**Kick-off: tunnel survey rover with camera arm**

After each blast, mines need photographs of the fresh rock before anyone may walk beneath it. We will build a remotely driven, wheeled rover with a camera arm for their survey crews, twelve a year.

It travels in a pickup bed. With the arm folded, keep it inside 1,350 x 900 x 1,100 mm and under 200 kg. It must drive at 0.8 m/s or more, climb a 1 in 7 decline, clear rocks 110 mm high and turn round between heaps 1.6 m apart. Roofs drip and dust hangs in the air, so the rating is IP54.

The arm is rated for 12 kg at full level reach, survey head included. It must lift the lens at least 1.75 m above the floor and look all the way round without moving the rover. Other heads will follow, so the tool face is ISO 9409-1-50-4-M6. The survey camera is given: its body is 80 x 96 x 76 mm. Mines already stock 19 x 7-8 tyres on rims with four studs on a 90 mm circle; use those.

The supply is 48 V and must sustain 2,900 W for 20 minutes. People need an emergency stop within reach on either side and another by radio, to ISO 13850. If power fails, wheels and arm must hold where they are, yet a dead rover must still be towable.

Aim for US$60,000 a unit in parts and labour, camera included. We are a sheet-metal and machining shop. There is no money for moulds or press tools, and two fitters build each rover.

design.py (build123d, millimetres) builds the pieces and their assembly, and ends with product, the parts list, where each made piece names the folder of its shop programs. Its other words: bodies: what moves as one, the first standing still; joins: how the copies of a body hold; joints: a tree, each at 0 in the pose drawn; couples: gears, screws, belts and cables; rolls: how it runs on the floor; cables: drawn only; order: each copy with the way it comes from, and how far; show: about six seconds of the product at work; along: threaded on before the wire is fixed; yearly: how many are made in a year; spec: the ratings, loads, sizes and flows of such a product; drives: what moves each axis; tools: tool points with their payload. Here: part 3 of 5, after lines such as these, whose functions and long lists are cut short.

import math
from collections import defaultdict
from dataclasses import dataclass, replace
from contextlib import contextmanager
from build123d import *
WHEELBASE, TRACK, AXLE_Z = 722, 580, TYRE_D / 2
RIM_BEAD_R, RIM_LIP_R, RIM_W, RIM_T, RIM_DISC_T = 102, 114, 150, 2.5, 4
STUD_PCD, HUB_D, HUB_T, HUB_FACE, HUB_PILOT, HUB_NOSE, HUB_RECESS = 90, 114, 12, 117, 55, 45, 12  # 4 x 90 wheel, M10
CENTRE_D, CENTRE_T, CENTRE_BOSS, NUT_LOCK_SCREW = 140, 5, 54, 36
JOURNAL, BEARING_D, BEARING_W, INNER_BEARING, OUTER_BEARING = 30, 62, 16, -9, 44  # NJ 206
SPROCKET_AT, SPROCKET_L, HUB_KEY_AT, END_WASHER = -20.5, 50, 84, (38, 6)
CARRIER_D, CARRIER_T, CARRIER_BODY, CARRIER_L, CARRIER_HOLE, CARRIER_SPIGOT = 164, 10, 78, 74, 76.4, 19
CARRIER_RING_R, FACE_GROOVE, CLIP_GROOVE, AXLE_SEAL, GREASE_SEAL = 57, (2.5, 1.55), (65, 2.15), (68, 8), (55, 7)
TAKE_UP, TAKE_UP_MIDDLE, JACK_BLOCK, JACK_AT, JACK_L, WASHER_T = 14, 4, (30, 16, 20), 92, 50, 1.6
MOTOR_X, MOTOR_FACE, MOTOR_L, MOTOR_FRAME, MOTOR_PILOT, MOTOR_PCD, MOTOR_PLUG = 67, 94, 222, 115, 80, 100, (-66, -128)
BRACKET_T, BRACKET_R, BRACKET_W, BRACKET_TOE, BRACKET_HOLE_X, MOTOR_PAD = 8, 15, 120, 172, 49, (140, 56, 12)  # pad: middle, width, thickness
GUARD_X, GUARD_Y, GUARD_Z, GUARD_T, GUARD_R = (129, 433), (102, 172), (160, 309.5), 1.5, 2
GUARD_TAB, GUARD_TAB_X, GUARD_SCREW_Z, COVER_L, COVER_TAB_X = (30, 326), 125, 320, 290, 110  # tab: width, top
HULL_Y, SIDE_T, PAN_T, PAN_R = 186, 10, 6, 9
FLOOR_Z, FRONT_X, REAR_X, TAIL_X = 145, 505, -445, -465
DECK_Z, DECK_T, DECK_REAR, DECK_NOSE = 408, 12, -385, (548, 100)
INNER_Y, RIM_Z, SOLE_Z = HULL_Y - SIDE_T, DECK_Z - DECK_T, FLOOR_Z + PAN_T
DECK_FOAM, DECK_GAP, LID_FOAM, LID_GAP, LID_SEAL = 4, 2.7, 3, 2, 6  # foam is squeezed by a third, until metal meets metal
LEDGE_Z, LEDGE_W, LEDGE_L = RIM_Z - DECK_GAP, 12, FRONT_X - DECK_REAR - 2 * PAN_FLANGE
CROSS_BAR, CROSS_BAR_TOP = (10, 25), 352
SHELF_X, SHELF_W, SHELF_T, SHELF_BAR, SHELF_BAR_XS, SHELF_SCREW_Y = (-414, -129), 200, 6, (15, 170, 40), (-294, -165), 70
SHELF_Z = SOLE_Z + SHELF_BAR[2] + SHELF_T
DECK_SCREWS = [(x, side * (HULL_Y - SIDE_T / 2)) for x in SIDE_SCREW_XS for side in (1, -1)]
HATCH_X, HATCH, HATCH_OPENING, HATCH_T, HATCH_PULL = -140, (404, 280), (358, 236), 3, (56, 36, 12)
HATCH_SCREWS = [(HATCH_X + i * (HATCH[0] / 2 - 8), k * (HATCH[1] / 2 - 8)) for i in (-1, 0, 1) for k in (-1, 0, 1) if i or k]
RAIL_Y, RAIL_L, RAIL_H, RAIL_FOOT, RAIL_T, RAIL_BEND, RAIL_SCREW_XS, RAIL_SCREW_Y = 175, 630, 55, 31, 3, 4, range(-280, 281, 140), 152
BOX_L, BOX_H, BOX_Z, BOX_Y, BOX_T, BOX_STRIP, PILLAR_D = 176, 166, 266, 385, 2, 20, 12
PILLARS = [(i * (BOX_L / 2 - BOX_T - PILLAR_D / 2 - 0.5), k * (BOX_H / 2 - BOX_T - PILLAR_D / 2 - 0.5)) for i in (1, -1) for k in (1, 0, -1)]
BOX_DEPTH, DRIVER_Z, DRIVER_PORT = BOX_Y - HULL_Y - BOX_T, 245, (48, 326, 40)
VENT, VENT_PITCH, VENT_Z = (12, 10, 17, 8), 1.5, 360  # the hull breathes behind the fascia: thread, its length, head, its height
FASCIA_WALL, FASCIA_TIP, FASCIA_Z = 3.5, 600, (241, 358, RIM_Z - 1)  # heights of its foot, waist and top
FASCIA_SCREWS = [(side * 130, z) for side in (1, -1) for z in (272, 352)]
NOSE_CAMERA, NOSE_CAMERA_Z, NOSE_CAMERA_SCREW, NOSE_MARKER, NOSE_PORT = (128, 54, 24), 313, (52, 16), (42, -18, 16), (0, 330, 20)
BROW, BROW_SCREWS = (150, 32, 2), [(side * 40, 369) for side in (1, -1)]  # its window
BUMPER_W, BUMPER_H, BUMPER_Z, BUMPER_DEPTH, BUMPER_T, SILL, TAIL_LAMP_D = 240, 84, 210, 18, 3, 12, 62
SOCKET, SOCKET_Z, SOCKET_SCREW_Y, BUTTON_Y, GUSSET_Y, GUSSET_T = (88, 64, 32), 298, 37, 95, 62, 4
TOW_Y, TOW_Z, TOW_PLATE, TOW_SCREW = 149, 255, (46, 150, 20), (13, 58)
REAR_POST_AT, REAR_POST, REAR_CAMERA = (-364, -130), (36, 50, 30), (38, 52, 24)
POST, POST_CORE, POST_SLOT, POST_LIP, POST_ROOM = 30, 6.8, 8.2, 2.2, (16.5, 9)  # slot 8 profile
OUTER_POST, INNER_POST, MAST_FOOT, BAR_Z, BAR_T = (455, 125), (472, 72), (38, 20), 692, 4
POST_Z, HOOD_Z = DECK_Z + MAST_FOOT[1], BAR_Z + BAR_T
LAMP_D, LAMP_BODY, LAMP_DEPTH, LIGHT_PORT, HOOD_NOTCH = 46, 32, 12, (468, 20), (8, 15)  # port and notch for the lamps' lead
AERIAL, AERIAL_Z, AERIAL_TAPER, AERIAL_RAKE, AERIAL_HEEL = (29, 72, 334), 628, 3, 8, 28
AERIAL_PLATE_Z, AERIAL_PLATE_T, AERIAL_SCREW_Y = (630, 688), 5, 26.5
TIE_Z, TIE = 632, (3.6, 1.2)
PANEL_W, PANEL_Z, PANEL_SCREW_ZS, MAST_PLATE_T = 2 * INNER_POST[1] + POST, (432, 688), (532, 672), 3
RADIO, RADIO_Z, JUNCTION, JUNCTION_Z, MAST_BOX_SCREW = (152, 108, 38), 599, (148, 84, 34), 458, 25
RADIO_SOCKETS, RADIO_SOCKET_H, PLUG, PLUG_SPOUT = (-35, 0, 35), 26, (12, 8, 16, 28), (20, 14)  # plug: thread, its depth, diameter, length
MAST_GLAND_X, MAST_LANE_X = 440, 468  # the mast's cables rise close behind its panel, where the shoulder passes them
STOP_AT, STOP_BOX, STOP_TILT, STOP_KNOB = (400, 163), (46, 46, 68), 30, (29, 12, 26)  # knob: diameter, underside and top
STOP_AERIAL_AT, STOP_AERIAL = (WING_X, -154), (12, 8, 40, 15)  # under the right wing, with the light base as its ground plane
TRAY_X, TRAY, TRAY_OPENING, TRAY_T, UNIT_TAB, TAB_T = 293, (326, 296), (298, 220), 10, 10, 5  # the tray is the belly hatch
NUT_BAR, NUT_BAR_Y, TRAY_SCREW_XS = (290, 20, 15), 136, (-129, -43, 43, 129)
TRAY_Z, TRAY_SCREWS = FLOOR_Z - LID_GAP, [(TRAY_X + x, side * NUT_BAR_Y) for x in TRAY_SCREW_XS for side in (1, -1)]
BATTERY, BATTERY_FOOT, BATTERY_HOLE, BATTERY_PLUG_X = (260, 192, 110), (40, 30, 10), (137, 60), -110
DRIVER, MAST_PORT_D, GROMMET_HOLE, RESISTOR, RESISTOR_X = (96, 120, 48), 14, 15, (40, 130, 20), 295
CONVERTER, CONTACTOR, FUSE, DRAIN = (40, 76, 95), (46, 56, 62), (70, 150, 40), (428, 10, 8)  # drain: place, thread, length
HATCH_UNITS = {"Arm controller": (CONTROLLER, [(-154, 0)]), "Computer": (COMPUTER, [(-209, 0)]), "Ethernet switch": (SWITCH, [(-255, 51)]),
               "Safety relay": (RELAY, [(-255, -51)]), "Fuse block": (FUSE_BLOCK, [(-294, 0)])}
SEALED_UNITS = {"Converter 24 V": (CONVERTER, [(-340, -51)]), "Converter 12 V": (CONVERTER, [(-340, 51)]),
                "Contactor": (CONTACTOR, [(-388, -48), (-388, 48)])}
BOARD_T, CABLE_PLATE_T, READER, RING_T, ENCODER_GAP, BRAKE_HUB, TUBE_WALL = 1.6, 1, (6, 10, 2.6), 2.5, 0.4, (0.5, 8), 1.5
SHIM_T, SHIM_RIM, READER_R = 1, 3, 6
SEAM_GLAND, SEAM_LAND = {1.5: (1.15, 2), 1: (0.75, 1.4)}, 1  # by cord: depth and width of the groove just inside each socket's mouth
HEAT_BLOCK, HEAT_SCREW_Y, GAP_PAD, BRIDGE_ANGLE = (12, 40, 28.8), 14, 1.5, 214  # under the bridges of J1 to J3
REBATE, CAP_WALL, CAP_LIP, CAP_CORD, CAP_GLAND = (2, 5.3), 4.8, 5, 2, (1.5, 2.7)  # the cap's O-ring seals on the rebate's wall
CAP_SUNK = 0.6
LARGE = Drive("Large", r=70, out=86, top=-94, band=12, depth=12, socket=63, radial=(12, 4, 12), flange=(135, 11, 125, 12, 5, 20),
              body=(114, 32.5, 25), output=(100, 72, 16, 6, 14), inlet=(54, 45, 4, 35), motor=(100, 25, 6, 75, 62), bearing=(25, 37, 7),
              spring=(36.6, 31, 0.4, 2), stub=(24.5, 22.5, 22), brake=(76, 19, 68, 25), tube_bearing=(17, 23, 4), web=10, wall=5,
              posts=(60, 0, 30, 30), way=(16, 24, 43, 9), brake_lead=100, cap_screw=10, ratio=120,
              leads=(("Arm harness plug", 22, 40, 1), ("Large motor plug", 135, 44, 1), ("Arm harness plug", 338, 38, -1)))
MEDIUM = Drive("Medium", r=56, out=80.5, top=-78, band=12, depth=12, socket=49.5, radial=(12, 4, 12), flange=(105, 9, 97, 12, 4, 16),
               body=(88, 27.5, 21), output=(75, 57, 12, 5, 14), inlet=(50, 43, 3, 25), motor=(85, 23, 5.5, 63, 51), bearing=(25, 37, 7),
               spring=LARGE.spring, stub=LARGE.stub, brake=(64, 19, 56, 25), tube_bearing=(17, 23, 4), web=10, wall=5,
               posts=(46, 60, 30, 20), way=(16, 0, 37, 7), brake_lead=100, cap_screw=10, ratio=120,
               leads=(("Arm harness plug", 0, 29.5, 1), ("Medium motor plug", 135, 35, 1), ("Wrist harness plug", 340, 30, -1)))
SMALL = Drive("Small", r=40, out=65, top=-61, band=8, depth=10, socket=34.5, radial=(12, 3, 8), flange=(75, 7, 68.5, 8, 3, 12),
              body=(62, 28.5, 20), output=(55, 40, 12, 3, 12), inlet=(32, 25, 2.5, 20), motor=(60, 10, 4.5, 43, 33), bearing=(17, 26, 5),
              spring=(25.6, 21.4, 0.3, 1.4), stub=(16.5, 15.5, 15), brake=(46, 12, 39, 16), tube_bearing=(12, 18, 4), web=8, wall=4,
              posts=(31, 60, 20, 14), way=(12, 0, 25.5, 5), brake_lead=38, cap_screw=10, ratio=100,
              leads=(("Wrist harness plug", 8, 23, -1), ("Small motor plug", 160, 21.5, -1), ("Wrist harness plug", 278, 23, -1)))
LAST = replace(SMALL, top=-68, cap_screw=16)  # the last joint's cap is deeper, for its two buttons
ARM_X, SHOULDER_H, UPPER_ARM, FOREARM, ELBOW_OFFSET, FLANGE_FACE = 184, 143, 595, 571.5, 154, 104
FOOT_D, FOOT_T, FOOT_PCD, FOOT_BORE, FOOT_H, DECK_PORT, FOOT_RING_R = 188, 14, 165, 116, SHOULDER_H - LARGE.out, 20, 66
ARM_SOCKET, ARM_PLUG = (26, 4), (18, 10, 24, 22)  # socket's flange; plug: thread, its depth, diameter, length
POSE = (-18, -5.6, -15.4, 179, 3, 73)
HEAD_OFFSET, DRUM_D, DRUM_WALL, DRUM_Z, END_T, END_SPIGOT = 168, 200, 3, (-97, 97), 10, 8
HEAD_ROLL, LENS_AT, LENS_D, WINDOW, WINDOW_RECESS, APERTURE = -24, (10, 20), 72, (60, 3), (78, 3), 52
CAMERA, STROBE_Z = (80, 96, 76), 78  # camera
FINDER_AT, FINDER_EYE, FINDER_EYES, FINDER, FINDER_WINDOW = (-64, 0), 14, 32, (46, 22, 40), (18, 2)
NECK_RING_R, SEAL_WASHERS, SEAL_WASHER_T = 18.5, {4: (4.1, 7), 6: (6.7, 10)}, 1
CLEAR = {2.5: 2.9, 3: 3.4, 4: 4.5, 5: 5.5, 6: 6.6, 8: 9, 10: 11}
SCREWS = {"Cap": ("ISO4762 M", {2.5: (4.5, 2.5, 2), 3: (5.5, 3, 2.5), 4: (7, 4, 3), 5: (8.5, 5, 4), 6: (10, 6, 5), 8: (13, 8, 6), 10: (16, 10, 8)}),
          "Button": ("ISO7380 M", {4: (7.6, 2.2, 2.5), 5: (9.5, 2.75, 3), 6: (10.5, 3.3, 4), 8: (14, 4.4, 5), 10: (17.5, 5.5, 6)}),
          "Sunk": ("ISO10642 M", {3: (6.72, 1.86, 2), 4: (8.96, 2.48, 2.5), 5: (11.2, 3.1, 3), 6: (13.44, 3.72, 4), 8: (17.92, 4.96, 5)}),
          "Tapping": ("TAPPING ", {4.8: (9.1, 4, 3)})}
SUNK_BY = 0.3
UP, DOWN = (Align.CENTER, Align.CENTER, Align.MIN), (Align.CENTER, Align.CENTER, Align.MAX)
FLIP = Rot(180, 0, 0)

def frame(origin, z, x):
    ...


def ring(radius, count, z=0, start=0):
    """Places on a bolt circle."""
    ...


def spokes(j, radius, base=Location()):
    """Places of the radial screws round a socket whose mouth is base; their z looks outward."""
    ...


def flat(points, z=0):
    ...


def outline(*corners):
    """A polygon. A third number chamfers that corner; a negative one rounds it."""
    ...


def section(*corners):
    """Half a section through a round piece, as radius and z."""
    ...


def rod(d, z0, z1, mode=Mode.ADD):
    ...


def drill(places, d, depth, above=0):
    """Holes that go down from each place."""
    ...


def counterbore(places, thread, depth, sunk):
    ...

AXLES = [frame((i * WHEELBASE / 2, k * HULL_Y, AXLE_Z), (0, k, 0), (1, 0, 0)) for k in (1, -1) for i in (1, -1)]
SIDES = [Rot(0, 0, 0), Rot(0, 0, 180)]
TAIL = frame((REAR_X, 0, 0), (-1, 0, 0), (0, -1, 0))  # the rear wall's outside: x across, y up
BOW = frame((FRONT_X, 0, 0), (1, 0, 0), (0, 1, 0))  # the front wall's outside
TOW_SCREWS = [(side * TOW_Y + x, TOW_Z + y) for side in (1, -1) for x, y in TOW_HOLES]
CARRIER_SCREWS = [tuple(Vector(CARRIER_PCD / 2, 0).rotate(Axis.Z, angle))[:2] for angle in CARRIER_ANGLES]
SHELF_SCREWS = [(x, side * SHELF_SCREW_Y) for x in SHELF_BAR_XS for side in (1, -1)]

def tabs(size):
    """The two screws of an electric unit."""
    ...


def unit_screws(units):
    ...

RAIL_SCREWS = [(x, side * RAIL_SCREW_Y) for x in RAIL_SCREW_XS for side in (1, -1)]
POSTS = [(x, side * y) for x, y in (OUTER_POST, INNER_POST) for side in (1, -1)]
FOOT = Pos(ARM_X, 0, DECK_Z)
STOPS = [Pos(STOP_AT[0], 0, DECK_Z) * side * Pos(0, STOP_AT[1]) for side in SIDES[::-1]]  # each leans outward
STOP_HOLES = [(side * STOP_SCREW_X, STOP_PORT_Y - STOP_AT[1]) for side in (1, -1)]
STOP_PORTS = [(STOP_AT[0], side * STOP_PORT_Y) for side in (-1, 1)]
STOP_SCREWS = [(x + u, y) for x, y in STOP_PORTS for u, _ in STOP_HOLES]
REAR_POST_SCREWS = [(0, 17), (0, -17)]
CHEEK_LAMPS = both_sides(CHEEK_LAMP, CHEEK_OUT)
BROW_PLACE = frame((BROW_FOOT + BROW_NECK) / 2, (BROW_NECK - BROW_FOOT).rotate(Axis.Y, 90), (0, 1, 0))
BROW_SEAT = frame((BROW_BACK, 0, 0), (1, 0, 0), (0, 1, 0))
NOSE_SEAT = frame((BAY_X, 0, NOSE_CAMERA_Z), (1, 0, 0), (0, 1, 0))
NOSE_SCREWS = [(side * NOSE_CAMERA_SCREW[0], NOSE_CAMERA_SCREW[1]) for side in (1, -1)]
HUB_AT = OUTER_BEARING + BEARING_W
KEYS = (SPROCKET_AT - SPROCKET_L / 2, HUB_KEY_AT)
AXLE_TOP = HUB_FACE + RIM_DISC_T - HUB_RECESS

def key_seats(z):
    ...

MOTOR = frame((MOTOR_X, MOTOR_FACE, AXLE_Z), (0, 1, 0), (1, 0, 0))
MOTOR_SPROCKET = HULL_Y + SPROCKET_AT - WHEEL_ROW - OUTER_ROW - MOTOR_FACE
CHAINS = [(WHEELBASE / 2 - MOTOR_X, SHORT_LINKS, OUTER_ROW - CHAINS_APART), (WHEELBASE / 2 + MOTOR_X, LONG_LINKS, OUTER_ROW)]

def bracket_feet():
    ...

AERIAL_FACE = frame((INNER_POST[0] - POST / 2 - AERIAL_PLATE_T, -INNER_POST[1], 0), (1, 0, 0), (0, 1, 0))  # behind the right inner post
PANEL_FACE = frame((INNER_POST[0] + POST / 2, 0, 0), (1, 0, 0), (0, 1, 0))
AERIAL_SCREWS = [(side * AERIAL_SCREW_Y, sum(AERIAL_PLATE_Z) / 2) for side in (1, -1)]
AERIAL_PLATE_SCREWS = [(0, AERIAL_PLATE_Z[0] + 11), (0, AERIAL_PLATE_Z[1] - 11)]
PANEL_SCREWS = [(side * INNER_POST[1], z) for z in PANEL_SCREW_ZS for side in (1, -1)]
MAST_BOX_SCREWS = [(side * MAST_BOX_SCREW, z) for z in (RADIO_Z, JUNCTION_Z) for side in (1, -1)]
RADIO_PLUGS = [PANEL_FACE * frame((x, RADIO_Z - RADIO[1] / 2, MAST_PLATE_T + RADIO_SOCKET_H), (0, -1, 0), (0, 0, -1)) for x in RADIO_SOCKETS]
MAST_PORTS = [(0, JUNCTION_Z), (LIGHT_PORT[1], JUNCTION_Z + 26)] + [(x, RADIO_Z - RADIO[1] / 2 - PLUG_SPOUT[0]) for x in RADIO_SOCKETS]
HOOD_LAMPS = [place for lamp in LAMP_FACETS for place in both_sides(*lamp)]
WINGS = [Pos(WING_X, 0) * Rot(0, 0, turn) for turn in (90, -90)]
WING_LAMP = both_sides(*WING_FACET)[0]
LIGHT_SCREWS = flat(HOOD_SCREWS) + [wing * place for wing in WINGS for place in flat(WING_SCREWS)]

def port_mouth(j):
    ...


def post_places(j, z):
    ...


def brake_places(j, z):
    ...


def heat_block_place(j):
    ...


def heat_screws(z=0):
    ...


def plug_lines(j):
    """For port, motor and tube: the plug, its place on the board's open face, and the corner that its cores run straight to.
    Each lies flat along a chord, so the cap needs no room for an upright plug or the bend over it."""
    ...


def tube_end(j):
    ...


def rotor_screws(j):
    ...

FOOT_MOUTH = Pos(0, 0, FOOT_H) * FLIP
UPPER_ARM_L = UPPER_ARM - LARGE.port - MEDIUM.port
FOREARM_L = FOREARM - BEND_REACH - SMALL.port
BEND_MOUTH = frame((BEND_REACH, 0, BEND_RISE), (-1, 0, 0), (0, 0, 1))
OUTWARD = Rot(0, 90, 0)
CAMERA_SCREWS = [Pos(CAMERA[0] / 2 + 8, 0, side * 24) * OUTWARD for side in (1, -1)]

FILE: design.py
def make_wheel_nut():
    with BuildPart() as nut:
        with BuildSketch():
            RegularPolygon(8, 6, major_radius=False)
        extrude(amount=8)
        revolve(section((0, 8), (7.5, 8), (7.5, 18, -6), (0, 18)), Axis.Z)
        drill([FLIP], 10, 15)
    return nut.part


def make_lock_nut(thread, flats, high):
    with BuildPart() as nut:
        with BuildSketch():
            RegularPolygon(flats / 2, 6, major_radius=False)
            Circle(thread / 2, mode=Mode.SUBTRACT)
        extrude(amount=high)
    return nut.part


def make_slot_nut():
    with BuildPart() as nut:
        extrude(Plane.XZ * outline((-6.5, 0), (6.5, 0), (6.5, -2.8), (3.8, -5.5), (-3.8, -5.5), (-6.5, -2.8)), 10, both=True)
        drill([Location()], 5, 6)
    return nut.part


def make_eye_bolt():  # DIN 580 M10
    with BuildPart() as eye:
        rod(10, -17, 0)
        rod(25, 0, 8)
        with Locations((0, 0, 22.5)):
            Torus(17.5, 4.9, rotation=(90, 0, 0))
    return eye.part


def make_set_screw(d, length):
    """A headless screw or plug; z = 0 is the end with the hexagon socket."""
    with BuildPart() as screw:
        revolve(section((0, -length), (d / 2, -length, d / 9), (d / 2, 0, d / 12), (0, 0)), Axis.Z)
        with BuildSketch():
            RegularPolygon(d / 4, 6, major_radius=False)
        extrude(amount=-d / 2, mode=Mode.SUBTRACT)
    return screw.part


def make_plug(size, spout=None):
    """A round keyed plug, with its coupling nut at z = 0. An angled one has a spout toward +x."""
    thread, depth, d, length = size
    with BuildPart() as plug:
        revolve(section((thread / 2, 0), (d / 2, 0, 0.5), (d / 2, depth + 2, 0.5), (d / 2 - 1.5, depth + 2), (d / 2 - 1.5, length, 1.5), (0, length),
                        (0, depth), (thread / 2, depth)), Axis.Z)
        if spout:
            with Locations(Pos(0, 0, spout[0]) * OUTWARD):
                Cylinder(5, spout[1], align=UP)
    return plug.part


def make_arm_socket():
    with BuildPart() as inlet:
        rod(DECK_PORT, -DECK_T, 0)
        rod(ARM_SOCKET[0], 0, ARM_SOCKET[1])
        rod(ARM_PLUG[0], ARM_SOCKET[1], ARM_SOCKET[1] + ARM_PLUG[1])
    return inlet.part


def make_fitting(thread, depth, d, high, leads=()):
    """A round fitting that screws into a wall: gland, button, socket or aerial."""
    with BuildPart() as fitting:
        rod(thread, -depth, 0)
        revolve(section((0, 0), (d / 2, 0), (d / 2, high * 0.8, min(d, high) / 12), (d / 2.8, high * 0.8), (d / 2.8, high, min(d, high) / 12),
                        (0, high)), Axis.Z)
        for x, y, size in leads:
            drill([Pos(x, y, high)], size, depth + high)
    return fitting.part


def make_grommet(hole, wall, leads):
    r = hole / 2 + (0.7 if hole < 30 else 1)  # squeezed by a good tenth
    with BuildPart() as grommet:
        revolve(section((0, -wall), (r, -wall, 1), (r, 0), (r + 2, 0), (r + 2, 2, -1), (0, 2)), Axis.Z)
        for x, y, d in leads:
            drill([Pos(x, y, 2)], d, wall + 2)
    return grommet.part


def make_lamp(d):
    with BuildPart() as lamp:
        revolve(section((0, -LAMP_DEPTH), (LAMP_BODY / 2, -LAMP_DEPTH), (LAMP_BODY / 2, 0), (d / 2, 0), (d / 2, 4, 2), (d / 2 - 6, 4), (d / 2 - 7, 2),
                        (d / 2 - 12, 8, -9), (0, 8)), Axis.Z)
    return lamp.part


def make_tail_lamp():
    with BuildPart() as lamp:
        add(make_lamp(TAIL_LAMP_D))
        with Locations(*ring(TAIL_LAMP_D / 2 - 4, 3, 3, 30)):  # heads of the bezel's screws
            Cylinder(1.8, 2, align=UP)
    return lamp.part


def make_block(size, corner, holes=(), thread=0, depth=0):
    """The case of a unit that stands on z = 0, with the threads in its base."""
    with BuildPart() as block:
        with BuildSketch():
            RectangleRounded(*size[:2], corner)
        extrude(amount=size[2])
        chamfer(block.faces().sort_by(Axis.Z)[-1].edges(), corner / 3)
        if holes:
            drill([place * FLIP for place in flat(holes)], thread, depth)
    return block.part


def make_unit(size, fins=0, plugs=3):
    """An electric unit with a tab at each end and its plugs on top."""
    length, width, high = size
    with BuildPart() as unit:
        add(make_block(size, 3))
        Box(min(length - 6, 30), width + 2 * UNIT_TAB, TAB_T, align=UP)
        drill(flat(tabs(size), TAB_T), CLEAR[4], TAB_T)
        with Locations((0, 0, high)):
            with GridLocations(0, width / 4, 1, plugs):
                Box(14, 12 if plugs > 1 else width - 6, 8, align=UP)
        if fins:
            with Locations((length / 2, 0, 10), (-length / 2, 0, 10)):
                with GridLocations(0, width / (fins + 1), 1, fins):
                    Box(8, 4, high, align=UP, mode=Mode.SUBTRACT)
    return unit.part


def make_fuse_box():  # its lid opens upward; the cables plug into its sides
    length, width, high = FUSE
    with BuildPart() as box:
        add(make_block(FUSE, 3))
        Box(CROSS_BAR[0], width + 2 * UNIT_TAB, TAB_T, align=UP)
        drill(flat(tabs(FUSE), TAB_T), CLEAR[4], TAB_T)
        with Locations((0, 0, high / 2)):
            Box(length + 8, width - 10, high - 10)
        with Locations((length / 4, 0, high / 2)):
            Box(length / 3, width + 8, high - 10)
    return box.part


BATTERY_SCREWS = [(i * BATTERY_HOLE[0], k * BATTERY_HOLE[1]) for i in (1, -1) for k in (1, -1)]

def make_battery():  # its feet hold it above the hull's sole
    length, _, high = BATTERY_FOOT
    with BuildPart() as battery:
        with Locations((0, 0, high)):
            add(make_block(BATTERY, 9))
        with GridLocations(2 * BATTERY_HOLE[0] + 14 - length, 2 * BATTERY_HOLE[1], 2, 2):
            Box(*BATTERY_FOOT, align=UP)
        drill(flat(BATTERY_SCREWS, high), CLEAR[5], high)
        with Locations((BATTERY_PLUG_X, 0, high + BATTERY[2])):  # glands of its leads
            Box(20, 110, 8, align=UP)
    return battery.part


def make_hatch_pull():  # a closed cup with a finger bar, flush on the hatch
    length, width, depth = HATCH_PULL
    with BuildPart() as pull:
        add(make_block((length, width, 2), 3))
        with BuildSketch():
            RectangleRounded(length - 8, width - 8, 3)
        extrude(amount=-depth)
        with Locations((length / 5, 0, 2), (-length / 5, 0, 2)):
            Box(length / 3, width - 12, depth, align=DOWN, mode=Mode.SUBTRACT)
    return pull.part


def make_cable_tie():  # holds a lead in the slot of the right outer post
    width, t = TIE
    with BuildPart() as tie:
        with BuildSketch():
            RectangleRounded(POST + 2 * t, POST + 2 * t, 2 + t)
            with Locations((-POST / 2 - t - 1.5, -POST / 3)):  # its head
                Rectangle(4, 5)
            RectangleRounded(POST, POST, 2, mode=Mode.SUBTRACT)
        extrude(amount=width / 2, both=True)
    return tie.part


AERIAL_THREADS = [Pos(0, y, z - AERIAL_Z) * OUTWARD for y, z in AERIAL_SCREWS]


def make_aerial():
    t, width, high = AERIAL
    top = width / 2 - AERIAL_TAPER
    with BuildPart() as aerial:
        extrude(Plane.YZ * outline((-width / 2, 0), (width / 2, 0), (top, high + 1), (-top, high + 1)), -t)
        split(bisect_by=Plane((-t, 0, high), z_dir=(AERIAL_RAKE, 0, t)), keep=Keep.BOTTOM)
        fillet(aerial.faces().sort_by(Axis.Z)[-1].edges().sort_by(SortBy.LENGTH)[:2], 8)
        fillet(aerial.faces().sort_by(Axis.X)[0].edges(), 4)
        extrude(Plane.XZ * outline((0, 0), (0, high), (-t - 1, high), (-t - 1, 0, -AERIAL_HEEL)), width, both=True, mode=Mode.INTERSECT)
        with Locations(*[(x, side * width / 6, high) for x in (0, -t) for side in (1, -1)]):  # grooves of the radome
            Box(4, 6, 2 * (high - 80), mode=Mode.SUBTRACT)
        drill(AERIAL_THREADS, 5, 10)
    return aerial.part


RADIO_SOCKET_PLACES = [Pos(x, -RADIO[1] / 2, RADIO_SOCKET_H) * Rot(90, 0, 0) for x in RADIO_SOCKETS]


def make_radio():
    with BuildPart() as radio:
        add(make_block(RADIO, 4, [(MAST_BOX_SCREW, 0), (-MAST_BOX_SCREW, 0)], 5, 10))
        with Locations(*[(side * RADIO[0] / 2, 0, z) for side in (1, -1) for z in (12, 26)]):
            Box(8, RADIO[1], 4, mode=Mode.SUBTRACT)
        with Locations(*RADIO_SOCKET_PLACES):
            Cylinder(PLUG[0] / 2, PLUG[1], align=UP)
    return radio.part


def make_nose_camera():
    with BuildPart() as camera:
        add(make_block((*NOSE_CAMERA[:2], 6), 4))
        with Locations((0, 0, 6)):
            Cylinder(24, NOSE_CAMERA[2] - 6, align=UP)
            with Locations(*[(side * NOSE_MARKER[0], NOSE_MARKER[1]) for side in (1, -1)]):
                Cylinder(NOSE_MARKER[2] / 2, 14, align=UP)
        drill([Pos(0, 0, NOSE_CAMERA[2])], 36, 3)
        drill(flat(NOSE_SCREWS, 6), CLEAR[5], 6)
    return camera.part


def make_charge_socket():
    with BuildPart() as inlet:
        add(make_block((*SOCKET[:2], 6), 9))
        add(make_block((SOCKET[0] - 26, SOCKET[1] - 6, SOCKET[2]), 12))
        with BuildSketch(Plane.XY.offset(SOCKET[2])):  # sunk panel of the lid
            RectangleRounded(38, 24, 3)
        extrude(amount=-1.5, mode=Mode.SUBTRACT)
        rod(23.5, -20, 0)
        drill(flat([(SOCKET_SCREW_Y, 0), (-SOCKET_SCREW_Y, 0)], 6), CLEAR[4], 6)
    return inlet.part


STOP_SEAT = Pos(0, 0, STOP_BOX[2]) * Rot(-STOP_TILT, 0, 0) * Pos(0, 13)


def make_stop_box():
    with BuildPart() as box:
        add(make_block(STOP_BOX, 4, STOP_HOLES, 4, 10))
        split(bisect_by=Plane(STOP_SEAT), keep=Keep.BOTTOM)
    return box.part


def make_stop_button():
    d, under, top = STOP_KNOB
    with BuildPart() as button:
        revolve(STOP_SEAT * section((0, 0), (10, 0), (10, under), (d / 2, under), (d / 2, top, -7), (0, top)), Axis(STOP_SEAT))
    return button.part


def make_rear_camera():
    with BuildPart() as camera:
        add(make_block(REAR_CAMERA, 5))
        with Locations((-REAR_CAMERA[0] / 2, 0, REAR_CAMERA[2] / 2)):
            Cylinder(8, 8, rotation=(0, 90, 0))
        counterbore(flat(REAR_POST_SCREWS, REAR_CAMERA[2]), 4, REAR_CAMERA[2], 14)
    return camera.part


def make_camera():
    with BuildPart() as camera:
        with Locations((0, LENS_AT[1] / 2, -CAMERA[2] / 2)):
            add(make_block(CAMERA, 8))
        with Locations((*LENS_AT, CAMERA[2] / 2)):
            Cylinder(LENS_D / 2 - 7, 20, align=UP)
        with Locations((*LENS_AT, DRUM_Z[1] - 2)):
            Cylinder(LENS_D / 2, DRUM_Z[1] - CAMERA[2] / 2 - 22, align=DOWN)
        drill([Pos(*LENS_AT, DRUM_Z[1] - 2)], LENS_D - 24, 4)
        drill([Pos(-8, 0, 0) * place for place in CAMERA_SCREWS], 5, 10)
    return camera.part


def make_range_finder():
    with BuildPart() as finder:
        Box(*FINDER, align=DOWN)
        Box(FINDER[0] + 16, 10, 3, align=DOWN)
        with Locations((FINDER_EYES / 2, 0), (-FINDER_EYES / 2, 0)):
            Cylinder(FINDER_EYE / 2 - 0.1, END_T - FINDER_WINDOW[1] - 1, align=UP)
        drill(flat([(FINDER[0] / 2 + 4, 0), (-FINDER[0] / 2 - 4, 0)]), CLEAR[3], 3)
    return finder.part


# ---------------------------------------------------------------- where every copy stands, and the order of assembly

AT, BODIES, JOINS, ORDER, JOINTS, COUPLES, DRIVES, SCREW_NAMES = defaultdict(list), defaultdict(list), [], [[]], [], [], [], {}
X, Y, Z, BACK, UNDER = (1, 0, 0), (0, 1, 0), (0, 0, 1), (-1, 0, 0), (0, 0, -1)
HERE, SIDE_PLATES = Location(), ("Side plate-1", "Side plate-2")


def point(base, x=0, y=0, z=0):
    return [round(v, 3) for v in (base * Pos(x, y, z)).position]


def toward(base, way=Z):
    return [round(v, 6) for v in (base * Pos(*way)).position - base.position]


def put(piece, place, body):
    AT[piece].append(place)
    BODIES[body].append(f"{piece}-{len(AT[piece])}")
    return BODIES[body][-1]


def way_in(way, travel, then=()):
    """A straight way, as it is taken out; then: further moves that bring it into the open."""
    return {"path": [[travel * v for v in way], *map(list, then)]} if then else {"from": list(way), "travel": travel}


def fit(piece, place, body="hull", way=Z, travel=60, join=None, to=(), then=()):
    """One step: a copy comes in from the way given in its own frame, or is wound or stretched into its place."""
    copy = put(piece, place, body)
    ORDER[-1].append({"put": [copy], **({"in_place": way} if isinstance(way, str) else way_in(toward(place, way), travel, then))})
    JOINS.extend([copy, other, join] for other in to)
    return copy


def fit_unit(parts, place, way=Z, travel=60):
    """One step for all the (piece, body) parts of a bought unit."""
    copies = [put(piece, place, body) for piece, body in parts]
    ORDER[-1].append({"put": copies, "from": toward(place, way), "travel": travel})
    return copies


def fit_all(piece, places, body="hull", way=Z, travel=30, then=()):
    """Copies that come from one side share a step."""
    steps = defaultdict(list)
    for place in places:
        steps[tuple(toward(place, way))].append(put(piece, place, body))
    ORDER[-1].extend({"put": copies, **way_in(side, travel, then)} for side, copies in steps.items())
    return [copy for copies in steps.values() for copy in copies]


def screw(kind, d, length, base, places, body="hull", beyond=6, locked=None, then=()):
    """locked: the copy in which an anaerobic compound locks and seals the thread."""
    # Every other screw in metal gets a weak thread locker, which isn't listed as a join
    name = f"{kind} screw {'' if kind == 'Tapping' else 'M'}{d}x{length}"
    SCREW_NAMES[name] = f"{SCREWS[kind][0]}{d}x{length}"
    screws = fit_all(name, [base * place for place in places], body, Z, length + beyond, then)
    JOINS.extend([copy, locked, "glue"] for copy in screws if locked)


@contextmanager
def aside(name, way, travel, then=()):
    """What is fitted inside is built aside first, and then comes in as one."""
    ORDER.append([])
    yield
    steps = ORDER.pop()
    ORDER[-1] += [{"group": name, "steps": steps}, {"put": ["@" + name], **way_in(way, travel, then)}]


def hinge(name, on, moves, base, way=Z, **more):
    JOINTS.append({"name": name, "type": "hinge", "on": on, "moves": moves, "at": point(base), "axis": toward(base, way), **more})


def upright(y):
    """For a plate drawn in x and z, whose far face lies at y."""
    return frame((0, y, 0), (0, -1, 0), X)


def jack_place(base, distance):
    """On the line of an axle's jack screw, so far from the axle; z looks toward the hull's middle."""
    inward = -math.copysign(1, base.position.X)
    return base * frame((inward * distance, 0, JACK_BLOCK[1] / 2), (inward, 0, 0), Y)


def build_hull():
    pan = fit("Hull pan", HERE)
    for side in (1, -1):
        fit("Nut bar", Pos(TRAY_X, side * NUT_BAR_Y, SOLE_Z), join="weld", to=[pan])
    sides = [fit("Side plate", upright(y), way=way, join="weld", to=[pan]) for y, way in ((HULL_Y, UNDER), (-INNER_Y, Z))]
    fit("Tail sill", Pos(TAIL_X + SILL / 2, 0, FLOOR_Z), way=BACK, join="weld", to=sides)
    fit("Bumper", TAIL * Pos(0, BUMPER_Z), join="weld", to=[pan])
    for side in (1, -1):
        fit("Gusset", upright(side * GUSSET_Y + GUSSET_T / 2), way=BACK, join="weld", to=[pan])
    for x in SHELF_BAR_XS:
        fit("Floor bar", Pos(x, 0, SOLE_Z), travel=260, join="weld", to=[pan])
    for side in SIDES:
        fit("Motor pad", side * Pos(MOTOR_X, MOTOR_PAD[0], SOLE_Z), travel=260, join="weld", to=[pan])
    fit("Cross bar", Pos(0, 0, CROSS_BAR_TOP), travel=80, join="weld", to=sides)
    for base in AXLES:
        fit("Jack block", jack_place(base, JACK_AT), way=toward(jack_place(base, 0).inverse() * base), join="weld", to=[sides[base.position.Y < 0]])
    for side, plate in zip((1, -1), sides):
        fit("Ledge", Pos((DECK_REAR + FRONT_X) / 2, side * (INNER_Y - LEDGE_W / 2), LEDGE_Z), join="weld", to=[plate, pan])


def build_ends():
    pan = "Hull pan-1"
    fit("Nose grommet", BOW * Pos(*NOSE_PORT[:2], -PAN_T) * Rot(0, 180, 0), travel=20, join="press", to=[pan])
    fit("Vent", BOW * Pos(0, VENT_Z), travel=20)
    with aside("nose", X, 120):
        fascia = fit("Fascia", HERE)
        brow = fit("Brow", HERE, way=X)
        screw("Tapping", 4.8, 16, BROW_SEAT, [place * FLIP for place in flat(BROW_SCREWS, -FASCIA_WALL)])
        fit("Brow window", BROW_PLACE * Pos(0, 0, -BROW[2]), join="glue", to=[brow])
        for place in CHEEK_LAMPS:
            fit("Lamp", place, join="glue", to=[fascia])  # bedded in sealant
        fit("Driving camera", NOSE_SEAT)
        screw("Tapping", 4.8, 16, NOSE_SEAT, flat(NOSE_SCREWS, 6))
    screw("Tapping", 4.8, 22, BOW, [place * FLIP for place in flat(FASCIA_SCREWS, -PAN_T)], beyond=50)
    for place in (TAIL * Pos(0, BUMPER_Z, -PAN_T), Pos(*REAR_POST_AT, LEDGE_Z - PAN_T)):
        fit("Grommet", place * FLIP, travel=20, join="press", to=[pan])
    fit("Tail lamp", TAIL * Pos(0, BUMPER_Z, BUMPER_DEPTH), join="glue", to=["Bumper-1"])
    fit("Charging socket", TAIL * Pos(0, SOCKET_Z))
    screw("Cap", 4, 14, TAIL, flat([(side * SOCKET_SCREW_Y, SOCKET_Z) for side in (1, -1)], 6), locked=pan)
    fit_all("Tail button", [TAIL * Pos(side * BUTTON_Y, SOCKET_Z) for side in (1, -1)])
    fit_all("Tow plate", [TAIL * Pos(side * TOW_Y, TOW_Z) for side in (1, -1)])
    screw("Cap", 6, 30, TAIL, flat(TOW_SCREWS, TOW_PLATE[2]), locked=pan)
    fit_all("Tow eye", [TAIL * Pos(side * TOW_Y, TOW_Z, TOW_PLATE[2]) for side in (1, -1)])


def build_side_box(side, name, plate):
    fit("Side grommet", frame((DRIVER_PORT[0], side * INNER_Y, DRIVER_PORT[1]), (0, -side, 0), (side, 0, 0)), travel=20, join="press", to=[plate])
    base = frame((0, side * HULL_Y, BOX_Z), (0, side, 0), X)
    for place in flat(PILLARS):
        fit("Box pillar", base * place, join="glue", to=[plate])  # bedded in sealant
    screw("Button", 6, 20, base, [place * FLIP for place in flat(PILLARS, -SIDE_T)], beyond=LEDGE_W + 12)
    driver = frame((0, side * HULL_Y, DRIVER_Z), (0, side, 0), Z)
    fit("Wheel driver", driver, travel=210)
    screw("Cap", 4, 12, driver, flat(tabs(DRIVER), TAB_T), locked=plate)
    with aside(f"{name} box", (0, side, 0), 210):
        half = fit("Side box half", base)
        fit("Side box half", base * Rot(0, 0, 180), way=(-1, -1, 0), join="weld", to=[half])
    fit("Side box face", base * Pos(0, 0, BOX_DEPTH))
    fit("Side box strip", base * Pos(0, 0, BOX_DEPTH + BOX_T))
    screw("Button", 5, 12, base, flat(PILLARS[:3], BOX_DEPTH + BOX_T) + flat(PILLARS[3:], BOX_DEPTH + 2 * BOX_T))


def end_screw(face, body, shaft, then=()):
    fit("End washer", face, body, then=then)
    screw("Sunk", 8, 20, face, [Pos(0, 0, END_WASHER[1] - SUNK_BY)], body, locked=shaft, then=then)


def build_axle(base, wheel, outer_chain):
    with aside(f"{wheel} unit", toward(base), 120):
        housing = fit("Axle housing", base)
        with aside(f"{wheel} axle", toward(base), 140):
            axle = fit("Axle", base, wheel)
            for z, way in ((INNER_BEARING, UNDER), (OUTER_BEARING, Z)):  # the ribs of both inner rings lie on the collar
                inner, outer = fit_unit([("Axle bearing inner ring", wheel), ("Axle bearing outer ring", "hull")], base * Pos(0, 0, z), way, 80)
                JOINS.extend([[inner, axle, "press"], [outer, housing, "glue"]])  # retaining compound
            fit("Axle spacer", base * Pos(0, 0, SPROCKET_AT), wheel, UNDER, 70)
            fit_all("Key", [base * seat for z in KEYS for seat in key_seats(z)], wheel)
        fit("Axle circlip", base * Pos(0, 0, HUB_AT), join="snap", to=[housing])
        fit("Axle seal", base * Pos(0, 0, CARRIER_L - AXLE_SEAL[1]), join="press", to=[housing])
        fit("Grease seal", base * Pos(0, 0, GREASE_SEAL[1] - CARRIER_SPIGOT) * FLIP, travel=70, join="press", to=[housing])
        with aside(f"{wheel} hub", toward(base), 70):
            hub = fit("Wheel hub", base, wheel)
            screw("Cap", 10, 35, base, [place * FLIP for place in ring(STUD_PCD / 2, 4, HUB_FACE - HUB_T, 45)], wheel, locked=hub)
        end_screw(base * Pos(0, 0, AXLE_TOP), wheel, axle)
        fit("Axle O-ring", base * Pos(0, 0, FACE_GROOVE[1] / 2), way=UNDER)
    slid = base * Pos(math.copysign(TAKE_UP_MIDDLE, base.position.X), 0, CARRIER_T)
    fit_all("Washer M8", [slid * place for place in flat(CARRIER_SCREWS)])
    screw("Cap", 8, 22, slid, flat(CARRIER_SCREWS, WASHER_T), locked=SIDE_PLATES["right" in wheel])
    fit("Jack screw", jack_place(base, CARRIER_D / 2 + JACK_L))
    fit("Jack nut", jack_place(base, JACK_AT + JACK_BLOCK[2]))
    seat, lift = base * Pos(0, 0, SPROCKET_AT - SPROCKET_L), [(0, 0, 20), (-0.4 * base.position.X, 0, 0), (0, 0, 240)]  # from inside
    sprocket = fit("Wheel sprocket", seat * Pos(0, 0, SPROCKET_L) * FLIP if outer_chain else seat, wheel, Z if outer_chain else UNDER, then=lift)
    end_screw(seat * FLIP, wheel, axle, lift)
    hinge(wheel, "hull", wheel, frame(base.position, Y, X))
    return sprocket


def build_drive(side, name, wheels):
    base, body = side * MOTOR, f"{name} drive"
    with aside(body, toward(side, (0, -1, 0)), LEDGE_W, [(0, 0, 260)]):
        fit("Motor bracket", base)
        case, shaft = fit_unit([("Gearmotor", "hull"), ("Gearmotor shaft", body)], base, UNDER, 70)
        screw("Button", 10, 20, base, ring(MOTOR_PCD / 2, 4, BRACKET_T, 45))
        fit_all("Key", [base * seat for seat in key_seats(MOTOR_SPROCKET + SPROCKET_L / 2)], body)
        pinion = fit("Motor sprocket", base * Pos(0, 0, MOTOR_SPROCKET), body)
        end_screw(base * Pos(0, 0, MOTOR_SPROCKET + SPROCKET_L), body, shaft)
    screw("Cap", 8, 18, base, bracket_feet())
    hinge(body, "hull", body, frame(base.position, Y, X))
    DRIVES.append({"joint": body, "by": [case, shaft], "rated": 149, "peak": 300, "speed": 360, "brake": True})  # 3.18 N m x 50 x 0.94
    for (_, _, plane), piece, turn, (wheel, sprocket) in zip(CHAINS, ("Short chain", "Long chain"), (1, -1), wheels):
        # A chain is laid on open, and closed with its connecting link.
        chain = fit(piece, base * Pos(0, 0, MOTOR_SPROCKET + plane) * Rot(0, 0, 90 - 90 * turn), way="wound")
        COUPLES.append({"follows": wheel, "drive": body, "between": [sprocket, pinion], "belt": chain})


BATTERY_AT, FUSE_AT, RESISTOR_AT = Pos(TRAY_X, 0, TRAY_Z), Pos(0, 0, CROSS_BAR_TOP), Pos(RESISTOR_X, 0, RIM_Z) * FLIP


def hang_guard(piece, place, tab_x, plate, slide):
    out = [*([(slide, 0, 0)] if slide else []), (0, 0, 260)]
    fit(piece, place, way=(0, -1, 0), travel=LEDGE_W + 1, then=out)
    screws = [Pos(x, INNER_Y - GUARD_T, GUARD_SCREW_Z) * Rot(90, 0, 0) for x in (tab_x, -tab_x)]
    screw("Button", 5, 10, place, screws, beyond=LEDGE_W + 4, locked=plate, then=out)


def stand_units(units):
    for piece, (_, places) in units.items():
        fit_all(piece, flat(places, SHELF_Z), travel=220)
    screw("Cap", 4, 10, HERE, flat(unit_screws(units), SHELF_Z + TAB_T))


def build_bays():
    """Guards and shelf go in while the hull's middle is empty."""
    for side, plate in zip(SIDES, SIDE_PLATES):
        for x in (sum(GUARD_X) / 2, -sum(GUARD_X) / 2):
            place = side * Pos(x, 0)
            hang_guard("Chain guard", place, GUARD_TAB_X, plate, 100 * (place.position.X < 0))
    with aside("shelf", Z, 5, [(85, 0, 0), (0, 0, 220)]):
        fit("Shelf", Pos(0, 0, SHELF_Z - SHELF_T))
        stand_units(SEALED_UNITS)
    screw("Sunk", 5, 16, HERE, flat(SHELF_SCREWS, SHELF_Z - SUNK_BY))


def build_supply():
    for side, plate in zip(SIDES, SIDE_PLATES):
        hang_guard("Chain cover", side, COVER_TAB_X, plate, COVER_L / 2 + CROSS_BAR[0])
    stand_units(HATCH_UNITS)
    fit("Main fuse", FUSE_AT)
    screw("Cap", 4, 12, FUSE_AT, flat(tabs(FUSE), TAB_T))


def build_tray():
    """With its battery the tray is 138 high, so it slides under the rover on its wheels. The leads are plugged in through the top hatch."""
    with aside("tray", UNDER, TRAY_Z - TRAY_T, [(350, 0, 0)]):
        tray = fit("Tray", Pos(0, 0, TRAY_Z - TRAY_T))
        fit("Drain plug", Pos(DRAIN[0], 0, TRAY_Z - TRAY_T) * FLIP, join="glue", to=[tray])  # thread sealant
        fit("Tray frame", Pos(0, 0, TRAY_Z))
        fit("Tray gasket", Pos(0, 0, TRAY_Z), join="glue", to=[tray])
        fit("Battery", BATTERY_AT)
        screw("Cap", 5, 16, BATTERY_AT, flat(BATTERY_SCREWS, BATTERY_FOOT[2]))
    screw("Sunk", 6, 25, HERE, [place * FLIP for place in flat(TRAY_SCREWS, TRAY_Z - TRAY_T + SUNK_BY)])


def build_deck():
    fit("Deck gasket", Pos(0, 0, LEDGE_Z - (DECK_FOAM - DECK_GAP) / 2))
    with aside("deck", Z, 60):
        deck = fit("Deck", Pos(0, 0, DECK_Z))
        fit("Mast gland", Pos(MAST_GLAND_X, 0, DECK_Z))
        fit("Arm socket", FOOT)
        fit("Brake resistor", RESISTOR_AT)
        screw("Cap", 4, 12, RESISTOR_AT, flat(tabs(RESISTOR), TAB_T))
        for place in flat(STOP_PORTS, RIM_Z):
            fit("Grommet", place * FLIP, join="press", to=[deck])
        for place, way in ((Pos(0, 0, DECK_Z), Z), (Pos(0, 0, POST_Z) * FLIP, UNDER)):
            fit("Mast foot", place, way=way, join="glue", to=[deck])  # bedded in sealant
        fit_all("Mast post", flat(POSTS, POST_Z))
        screw("Sunk", 8, 50, HERE, [place * FLIP for place in flat(POSTS, RIM_Z + SUNK_BY)])
        fit("Cable tie", Pos(*POSTS[1], TIE_Z), way="tied", join="tie", to=["Mast post-2"])
        plate = [AERIAL_FACE * place * Rot(0, 180, 0) for place in flat(AERIAL_PLATE_SCREWS, AERIAL_PLATE_T)]
        for place in plate + [PANEL_FACE * place for place in flat(PANEL_SCREWS)]:
            fit("Slot nut", place * Pos(0, 0, -POST_LIP), way=Y, travel=180)
        fit("Aerial plate", AERIAL_FACE, way=UNDER)
        screw("Sunk", 5, 12, HERE, [place * Pos(0, 0, AERIAL_PLATE_T - SUNK_BY) for place in plate])
        fit("Aerial", Pos(AERIAL_FACE.position) * Pos(0, 0, AERIAL_Z), way=BACK)
        screw("Button", 5, 12, AERIAL_FACE, flat(AERIAL_SCREWS, AERIAL_PLATE_T))
        with aside("mast boxes", X, 60):
            panel = fit("Mast panel", PANEL_FACE)
            for place in flat(MAST_PORTS):
                fit("Panel grommet", PANEL_FACE * place * FLIP, join="press", to=[panel])
            fit("Radio", PANEL_FACE * Pos(0, RADIO_Z, MAST_PLATE_T))
            fit("Junction box", PANEL_FACE * Pos(0, JUNCTION_Z, MAST_PLATE_T))
            screw("Button", 5, 10, PANEL_FACE, [place * FLIP for place in flat(MAST_BOX_SCREWS)])
        screw("Button", 5, 10, PANEL_FACE, flat(PANEL_SCREWS, MAST_PLATE_T))
        fit_all("Angled plug", RADIO_PLUGS, travel=PLUG[1] + 2)
        for place in STOPS:
            fit_unit([("Stop box", "hull"), ("Stop button", "hull")], place)
        screw("Sunk", 4, 20, HERE, [place * FLIP for place in flat(STOP_SCREWS, RIM_Z + SUNK_BY)])
    screw("Button", 5, 25, HERE, flat(DECK_SCREWS, DECK_Z))
    base = fit("Light base", Pos(0, 0, BAR_Z), way=X, travel=170)
    fit("Grommet", Pos(*LIGHT_PORT, HOOD_Z), join="press", to=[base])
    screw("Cap", 8, 22, HERE, flat(POSTS, HOOD_Z))
    fit("Stop aerial", Pos(*STOP_AERIAL_AT, HOOD_Z))
    pods = [("light hood", "Light hood", HERE, HOOD_LAMPS), ("left wing", "Hood wing", WINGS[0], [WING_LAMP]),
            ("right wing", "Hood wing", WINGS[1], [WING_LAMP])]
    for name, piece, place, lamps in pods:
        with aside(name, Z, 300):
            pod = fit(piece, place)
            for lamp in lamps:
                fit("Lamp", place * lamp, join="glue", to=[pod])  # bedded in sealant
    under = [Pos(0, 0, BAR_Z) * place * FLIP for place in LIGHT_SCREWS]
    screw("Tapping", 4.8, 16, HERE, under[:2], beyond=70, then=[(-120, 0, 0)])  # from behind, between the inner posts
    screw("Tapping", 4.8, 16, HERE, under[2:])
    fit("Hatch frame", Pos(0, 0, DECK_Z))
    fit("Hatch gasket", Pos(0, 0, DECK_Z), join="glue", to=[deck])
    hatch = fit("Hatch", Pos(0, 0, DECK_Z + LID_GAP))
    fit("Hatch pull", Pos(HATCH_X, 0, DECK_Z + LID_GAP + HATCH_T), join="glue", to=[hatch])  # bedded in sealant
    screw("Button", 5, 12, HERE, flat(HATCH_SCREWS, DECK_Z + LID_GAP + HATCH_T))
    post = Pos(*REAR_POST_AT, DECK_Z)
    fit("Rear post", post)
    fit("Rear camera", post * Pos(0, 0, REAR_POST[2]))
    screw("Cap", 4, 50, post, flat(REAR_POST_SCREWS, REAR_POST[2] + REAR_CAMERA[2] - 14))
    fit_all("Rail", [side * Pos(0, -RAIL_Y, DECK_Z) for side in SIDES])
    screw("Button", 5, 10, HERE, flat(RAIL_SCREWS, DECK_Z + RAIL_T))
    for place in ring(FOOT_PCD / 2, 2, -8, 90):
        fit("Foot dowel", FOOT * place, join="press", to=[deck])


def build_wheel(base, wheel, mirrored):
    middle = base * Pos(0, 0, TRACK / 2 - HULL_Y)
    parts = [put("Rim", middle, wheel), put("Tyre", middle * FLIP if mirrored else middle, wheel)]
    ORDER[-1].append({"put": parts, "from": toward(base), "travel": 140})
    seat = base * Pos(0, 0, HUB_FACE + RIM_DISC_T)
    fit("Centre plate", seat, wheel, travel=90)
    fit_all("Wheel nut", [seat * place for place in ring(STUD_PCD / 2, 4, CENTRE_T, 45)], wheel)
    fit("Nut guard", seat * Pos(0, 0, CENTRE_T), wheel, travel=90)
    screw("Button", 4, 8, seat, ring(NUT_LOCK_SCREW, 2, CENTRE_T + 4, 90), wheel)
    return [wheel, parts[1]]


# The arm's frames: each joint has one for its housing and one for its output.
def on_port(j, mouth):
    return mouth * port_mouth(j).inverse()


OUT1 = FOOT * FOOT_MOUTH * Pos(0, 0, -LARGE.out)
CASE1 = OUT1 * Rot(0, 0, 90 - POSE[0])
OUT2 = CASE1 * port_mouth(LARGE) * Pos(0, 0, -LARGE.out)
CASE2 = OUT2 * Rot(0, 0, 90 + POSE[1])
UPPER_ARM_AT = CASE2 * port_mouth(LARGE) * FLIP
CASE3 = on_port(MEDIUM, UPPER_ARM_AT * Pos(0, 0, UPPER_ARM_L))
OUT3 = CASE3 * Rot(0, 0, POSE[2])
ELBOW_AT = OUT3 * Pos(0, 0, MEDIUM.out)
FOREARM_AT = ELBOW_AT * BEND_MOUTH * FLIP

CASE4 = on_port(SMALL, FOREARM_AT * Pos(0, 0, FOREARM_L) * Rot(0, 0, 180))
OUT4 = CASE4 * Rot(0, 0, 90 + POSE[3])
CASE5 = on_port(SMALL, OUT4 * Pos(0, 0, SMALL.out))
OUT5 = CASE5 * Rot(0, 0, 90 + POSE[4])
CASE6 = on_port(SMALL, OUT5 * Pos(0, 0, SMALL.out))
OUT6 = CASE6 * Rot(0, 0, POSE[5])
TOOL = OUT6 * Pos(0, 0, FLANGE_FACE)
HEAD = TOOL * Pos(0, 0, HEAD_OFFSET) * OUTWARD

# name, size, housing's frame and body, output's frame and body, range from the pose, rated and peak N m, degrees a second.
# The ranges are the arm's own. The shoulder passes the mast and both stop buttons all the way round, and so does the upper arm when it
# stands upright. The controller keeps the lowered links and the head off the mast, the deck, the tyres and each other
# Rated is the lesser of the reducer's continuous torque and motor x ratio x 0.7: 281 of 319 N m, 140 of 193, and 31 of 35 in the wrist.
# Level with 12 kg at the flange, the arm asks 278 N m of J2 and 126 of J3. Their brakes hold 600 and 360.
AXES = [("J1", LARGE, CASE1, "turret", OUT1, "hull", (-360 - POSE[0], 360 - POSE[0]), 281, 459, 120),
        ("J2", LARGE, CASE2, "upper arm", OUT2, "turret", (-85 - POSE[1], 265 - POSE[1]), 281, 459, 120),
        ("J3", MEDIUM, CASE3, "upper arm", OUT3, "forearm", (-355 - POSE[2], -5 - POSE[2]), 140, 217, 120),
        ("J4", SMALL, CASE4, "forearm", OUT4, "wrist 1", (-85 - POSE[3], 265 - POSE[3]), 31, 70, 180),
        ("J5", SMALL, CASE5, "wrist 1", OUT5, "wrist 2", (-360 - POSE[4], 360 - POSE[4]), 31, 70, 180),
        ("J6", LAST, CASE6, "wrist 2", OUT6, "head", (-360 - POSE[5], 360 - POSE[5]), 31, 70, 180)]


def press_rotor_bearing(axis, size, shaft):
    name, j, case, body, *_ = axis
    inner, _ = fit_unit([(f"{size} rotor bearing inner ring", f"{name} rotor"), (f"{size} rotor bearing outer ring", body)],
                        case * Pos(0, 0, j.bearing_at), UNDER, 50)
    JOINS.append([inner, shaft, "press"])


def build_joint(axis, way):
    name, j, case, body, out, other, span, rated, peak, speed = axis
    size, rotor = j.name, f"{name} rotor"
    shared = "Small" if j.r == SMALL.r else "Large"  # the elbow shares bearings and encoders with the large joints
    with aside(name, way, 40):
        housing = fit(f"{size} housing", case, body)
        stator = fit(f"{size} stator", case, body, travel=120, join="glue", to=[housing])
        with aside(f"{name} reducer", toward(case), 160):
            _, output, wave = parts = [put(f"{size} reducer", case, body), put(f"{size} reducer output", out, other),
                                       put(f"{size} wave generator", case, rotor)]
            ORDER[-1].append({"put": parts, "from": toward(case), "travel": 20})
            with aside(f"{name} shaft", toward(case, UNDER), 20):
                shaft = fit(f"{size} rotor shaft", case, rotor)
                _, nested = fit_unit([(f"{shared} tube bearing inner ring", other), (f"{shared} tube bearing outer ring", rotor)],
                                     case * Pos(0, 0, j.tube_seat), Z, 40)
                JOINS.append([nested, shaft, "glue"])  # retaining compound, which holds when the warm aluminium grows
                if j.r > SMALL.r:  # on the bare shaft; the heads of its screws pass the bearing
                    press_rotor_bearing(axis, shared, shaft)
            screw("Cap", *j.inlet[2:], case, rotor_screws(j), rotor)
            magnets = fit(f"{size} magnet ring", case * Pos(0, 0, j.stack_foot - 2), rotor, UNDER, 80, "glue", [shaft])
            if j.r == SMALL.r:  # over its screws, against a split plate behind the shaft's collar
                press_rotor_bearing(axis, shared, shaft)
        _, t, pcd, count, thread, length = j.flange
        screw("Cap", thread, length, case, ring(pcd / 2, count, j.seat + t, 180 / count), body)
        fit(f"{size} output seal", case * Pos(0, 0, j.seal), body, travel=20, join="press", to=[housing])
        with aside(f"{name} hub", toward(case), 170):
            hub = fit(f"{size} hub", out, other)
            tube = fit(f"{size} cable tube", out, other, UNDER, 20, "glue", [hub])
            fit(f"{size} hub O-ring", out * Pos(0, 0, j.out + FACE_GROOVE[1] / 2), other, UNDER, 170)
            seal_seam(j, out * Pos(0, 0, j.out), other)
        _, pcd, count, thread, length = j.output
        screw("Cap", thread, length, out, ring(pcd / 2, count, j.out + j.depth - thread - 0.5), other)
        fit(f"{shared} wave washer", case * Pos(0, 0, j.floor), body, UNDER, 70)
        fit_unit([(f"{size} brake", body), (f"{size} brake disc", rotor)], case * Pos(0, 0, j.floor), UNDER, 70)
        screw("Cap", 3, j.brake[3], case, brake_places(j, j.floor - j.brake[1]), body)
        track = case * Pos(0, 0, j.board + READER[2] + ENCODER_GAP)
        fit(f"{shared} motor shim", track * Pos(0, 0, RING_T), rotor, UNDER, 40)
        # A weak compound holds each encoder ring, so that it pulls off cold when the brake or board is changed or the hub drawn out.
        fit(f"{shared} motor encoder ring", track, rotor, UNDER, 40, "glue", [shaft])
        if j.r > SMALL.r:
            seat = case * heat_block_place(j)
            block = fit("Heat block", seat, body)
            screw("Sunk", 4, 35, seat, heat_screws(HEAT_BLOCK[2] - SUNK_BY), body)
            fit("Gap pad", seat * Pos(0, 0, HEAT_BLOCK[2]), body, join="glue", to=[block])  # by its own tack
        fit_all(f"Standoff {j.posts[2]}", [case * place for place in post_places(j, j.floor)], body, travel=60)
        with aside(f"{name} board", toward(case, UNDER), 40):
            board = fit(f"{size} board", case * Pos(0, 0, j.board) * FLIP, body)
            for side in reader_places(j):
                fit("Encoder reader", case * side, body, travel=10, join="solder", to=[board])
            for plug, place, _ in plug_lines(j):
                fit(plug, case * place, body, travel=20, join="solder", to=[board])
        fit(f"{shared} joint shim", out * Pos(0, 0, tube_end(j) + RING_T), other, UNDER, 20)
        fit(f"{shared} joint encoder ring", out * Pos(0, 0, tube_end(j)), other, UNDER, 20, "glue", [tube])
        fit_all(f"Standoff {j.posts[3]}", [case * place for place in post_places(j, j.board - BOARD_T)], body)
    carried = other in ("hull", "turret")  # at base and shoulder the housing turns and the output stands
    hinge(name, *((other, body) if carried else (body, other)), case, UNDER if name == "J1" else Z, range=list(span))
    hinge(rotor, body, rotor, case, UNDER if name == "J2" else Z)
    COUPLES.append({"follows": rotor, "drive": name, "ratio": -j.ratio, "between": [wave, output], "unit": True})
    DRIVES.append({"joint": name, "by": [stator, magnets], "rated": rated, "peak": peak, "speed": speed, "brake": True})


def close_joint(axis):
    """Once its harnesses are plugged in on the board's open face."""
    name, j, case, body, *_ = axis
    fit(f"{j.name} cable plate", case * Pos(0, 0, j.plate - CABLE_PLATE_T), body, UNDER, 20)
    with aside(f"{name} cap", toward(case, UNDER), 30):
        cap = fit("Last cap" if j == LAST else f"{j.name} cap", case, body)
        fit(f"{j.name} cap O-ring", case * Pos(0, 0, j.tail + CAP_LIP / 2), body, "opened")
        for place in ring(8, 2, j.top + CAP_SUNK) if j == LAST else ():
            fit("Cap button", case * place * FLIP, body, travel=10, join="glue", to=[cap])
    screw("Sunk", 3, j.cap_screw, case, post_places(j, j.top + SUNK_BY), body)


def reader_places(j):
    """The joint's read head on the cap's side of the board, and the motor's on the other."""
    r = j.tube / 2 + READER_R
    return Pos(0, -r, j.board - BOARD_T) * Rot(0, 0, 90) * FLIP, Pos(r, 0, j.board)


def seal_seam(j, mouth, body):
    fit(f"{j.name} seam O-ring", mouth * Pos(0, 0, SEAM_LAND + SEAM_GLAND[j.cord][1] / 2), body, "opened")


def close_seam(j, mouth, body):
    for place in spokes(j, j.band_r - SUNK_BY, mouth):
        under_arm = body == "hull" and place.position.X < ARM_X - 0.9 * j.r  # these two come along the deck from the left
        then = [(0, RAIL_Y - 55 - 1.7 * place.position.Y, 0), (150, 0, 0), (0, 0, 500)] if under_arm else ()
        if body == "hull" and place.position.Y < -0.9 * j.r:  # and the two under the shoulder from ahead
            then = [(160, 0, 0), (0, 0, 500)]
        screw("Sunk", *j.radial[1:], HERE, [place], body, 36 if body == "hull" else 6, then=then)
    fit(f"{j.name} band", mouth * Pos(0, 0, 0.2), body, "opened")


def sealed_screws(kind, d, length, base, places):
    fit_all(f"Sealing washer M{d}", [base * place for place in places], "head")
    screw(kind, d, length, base, [place * Pos(0, 0, SEAL_WASHER_T) for place in places], "head")
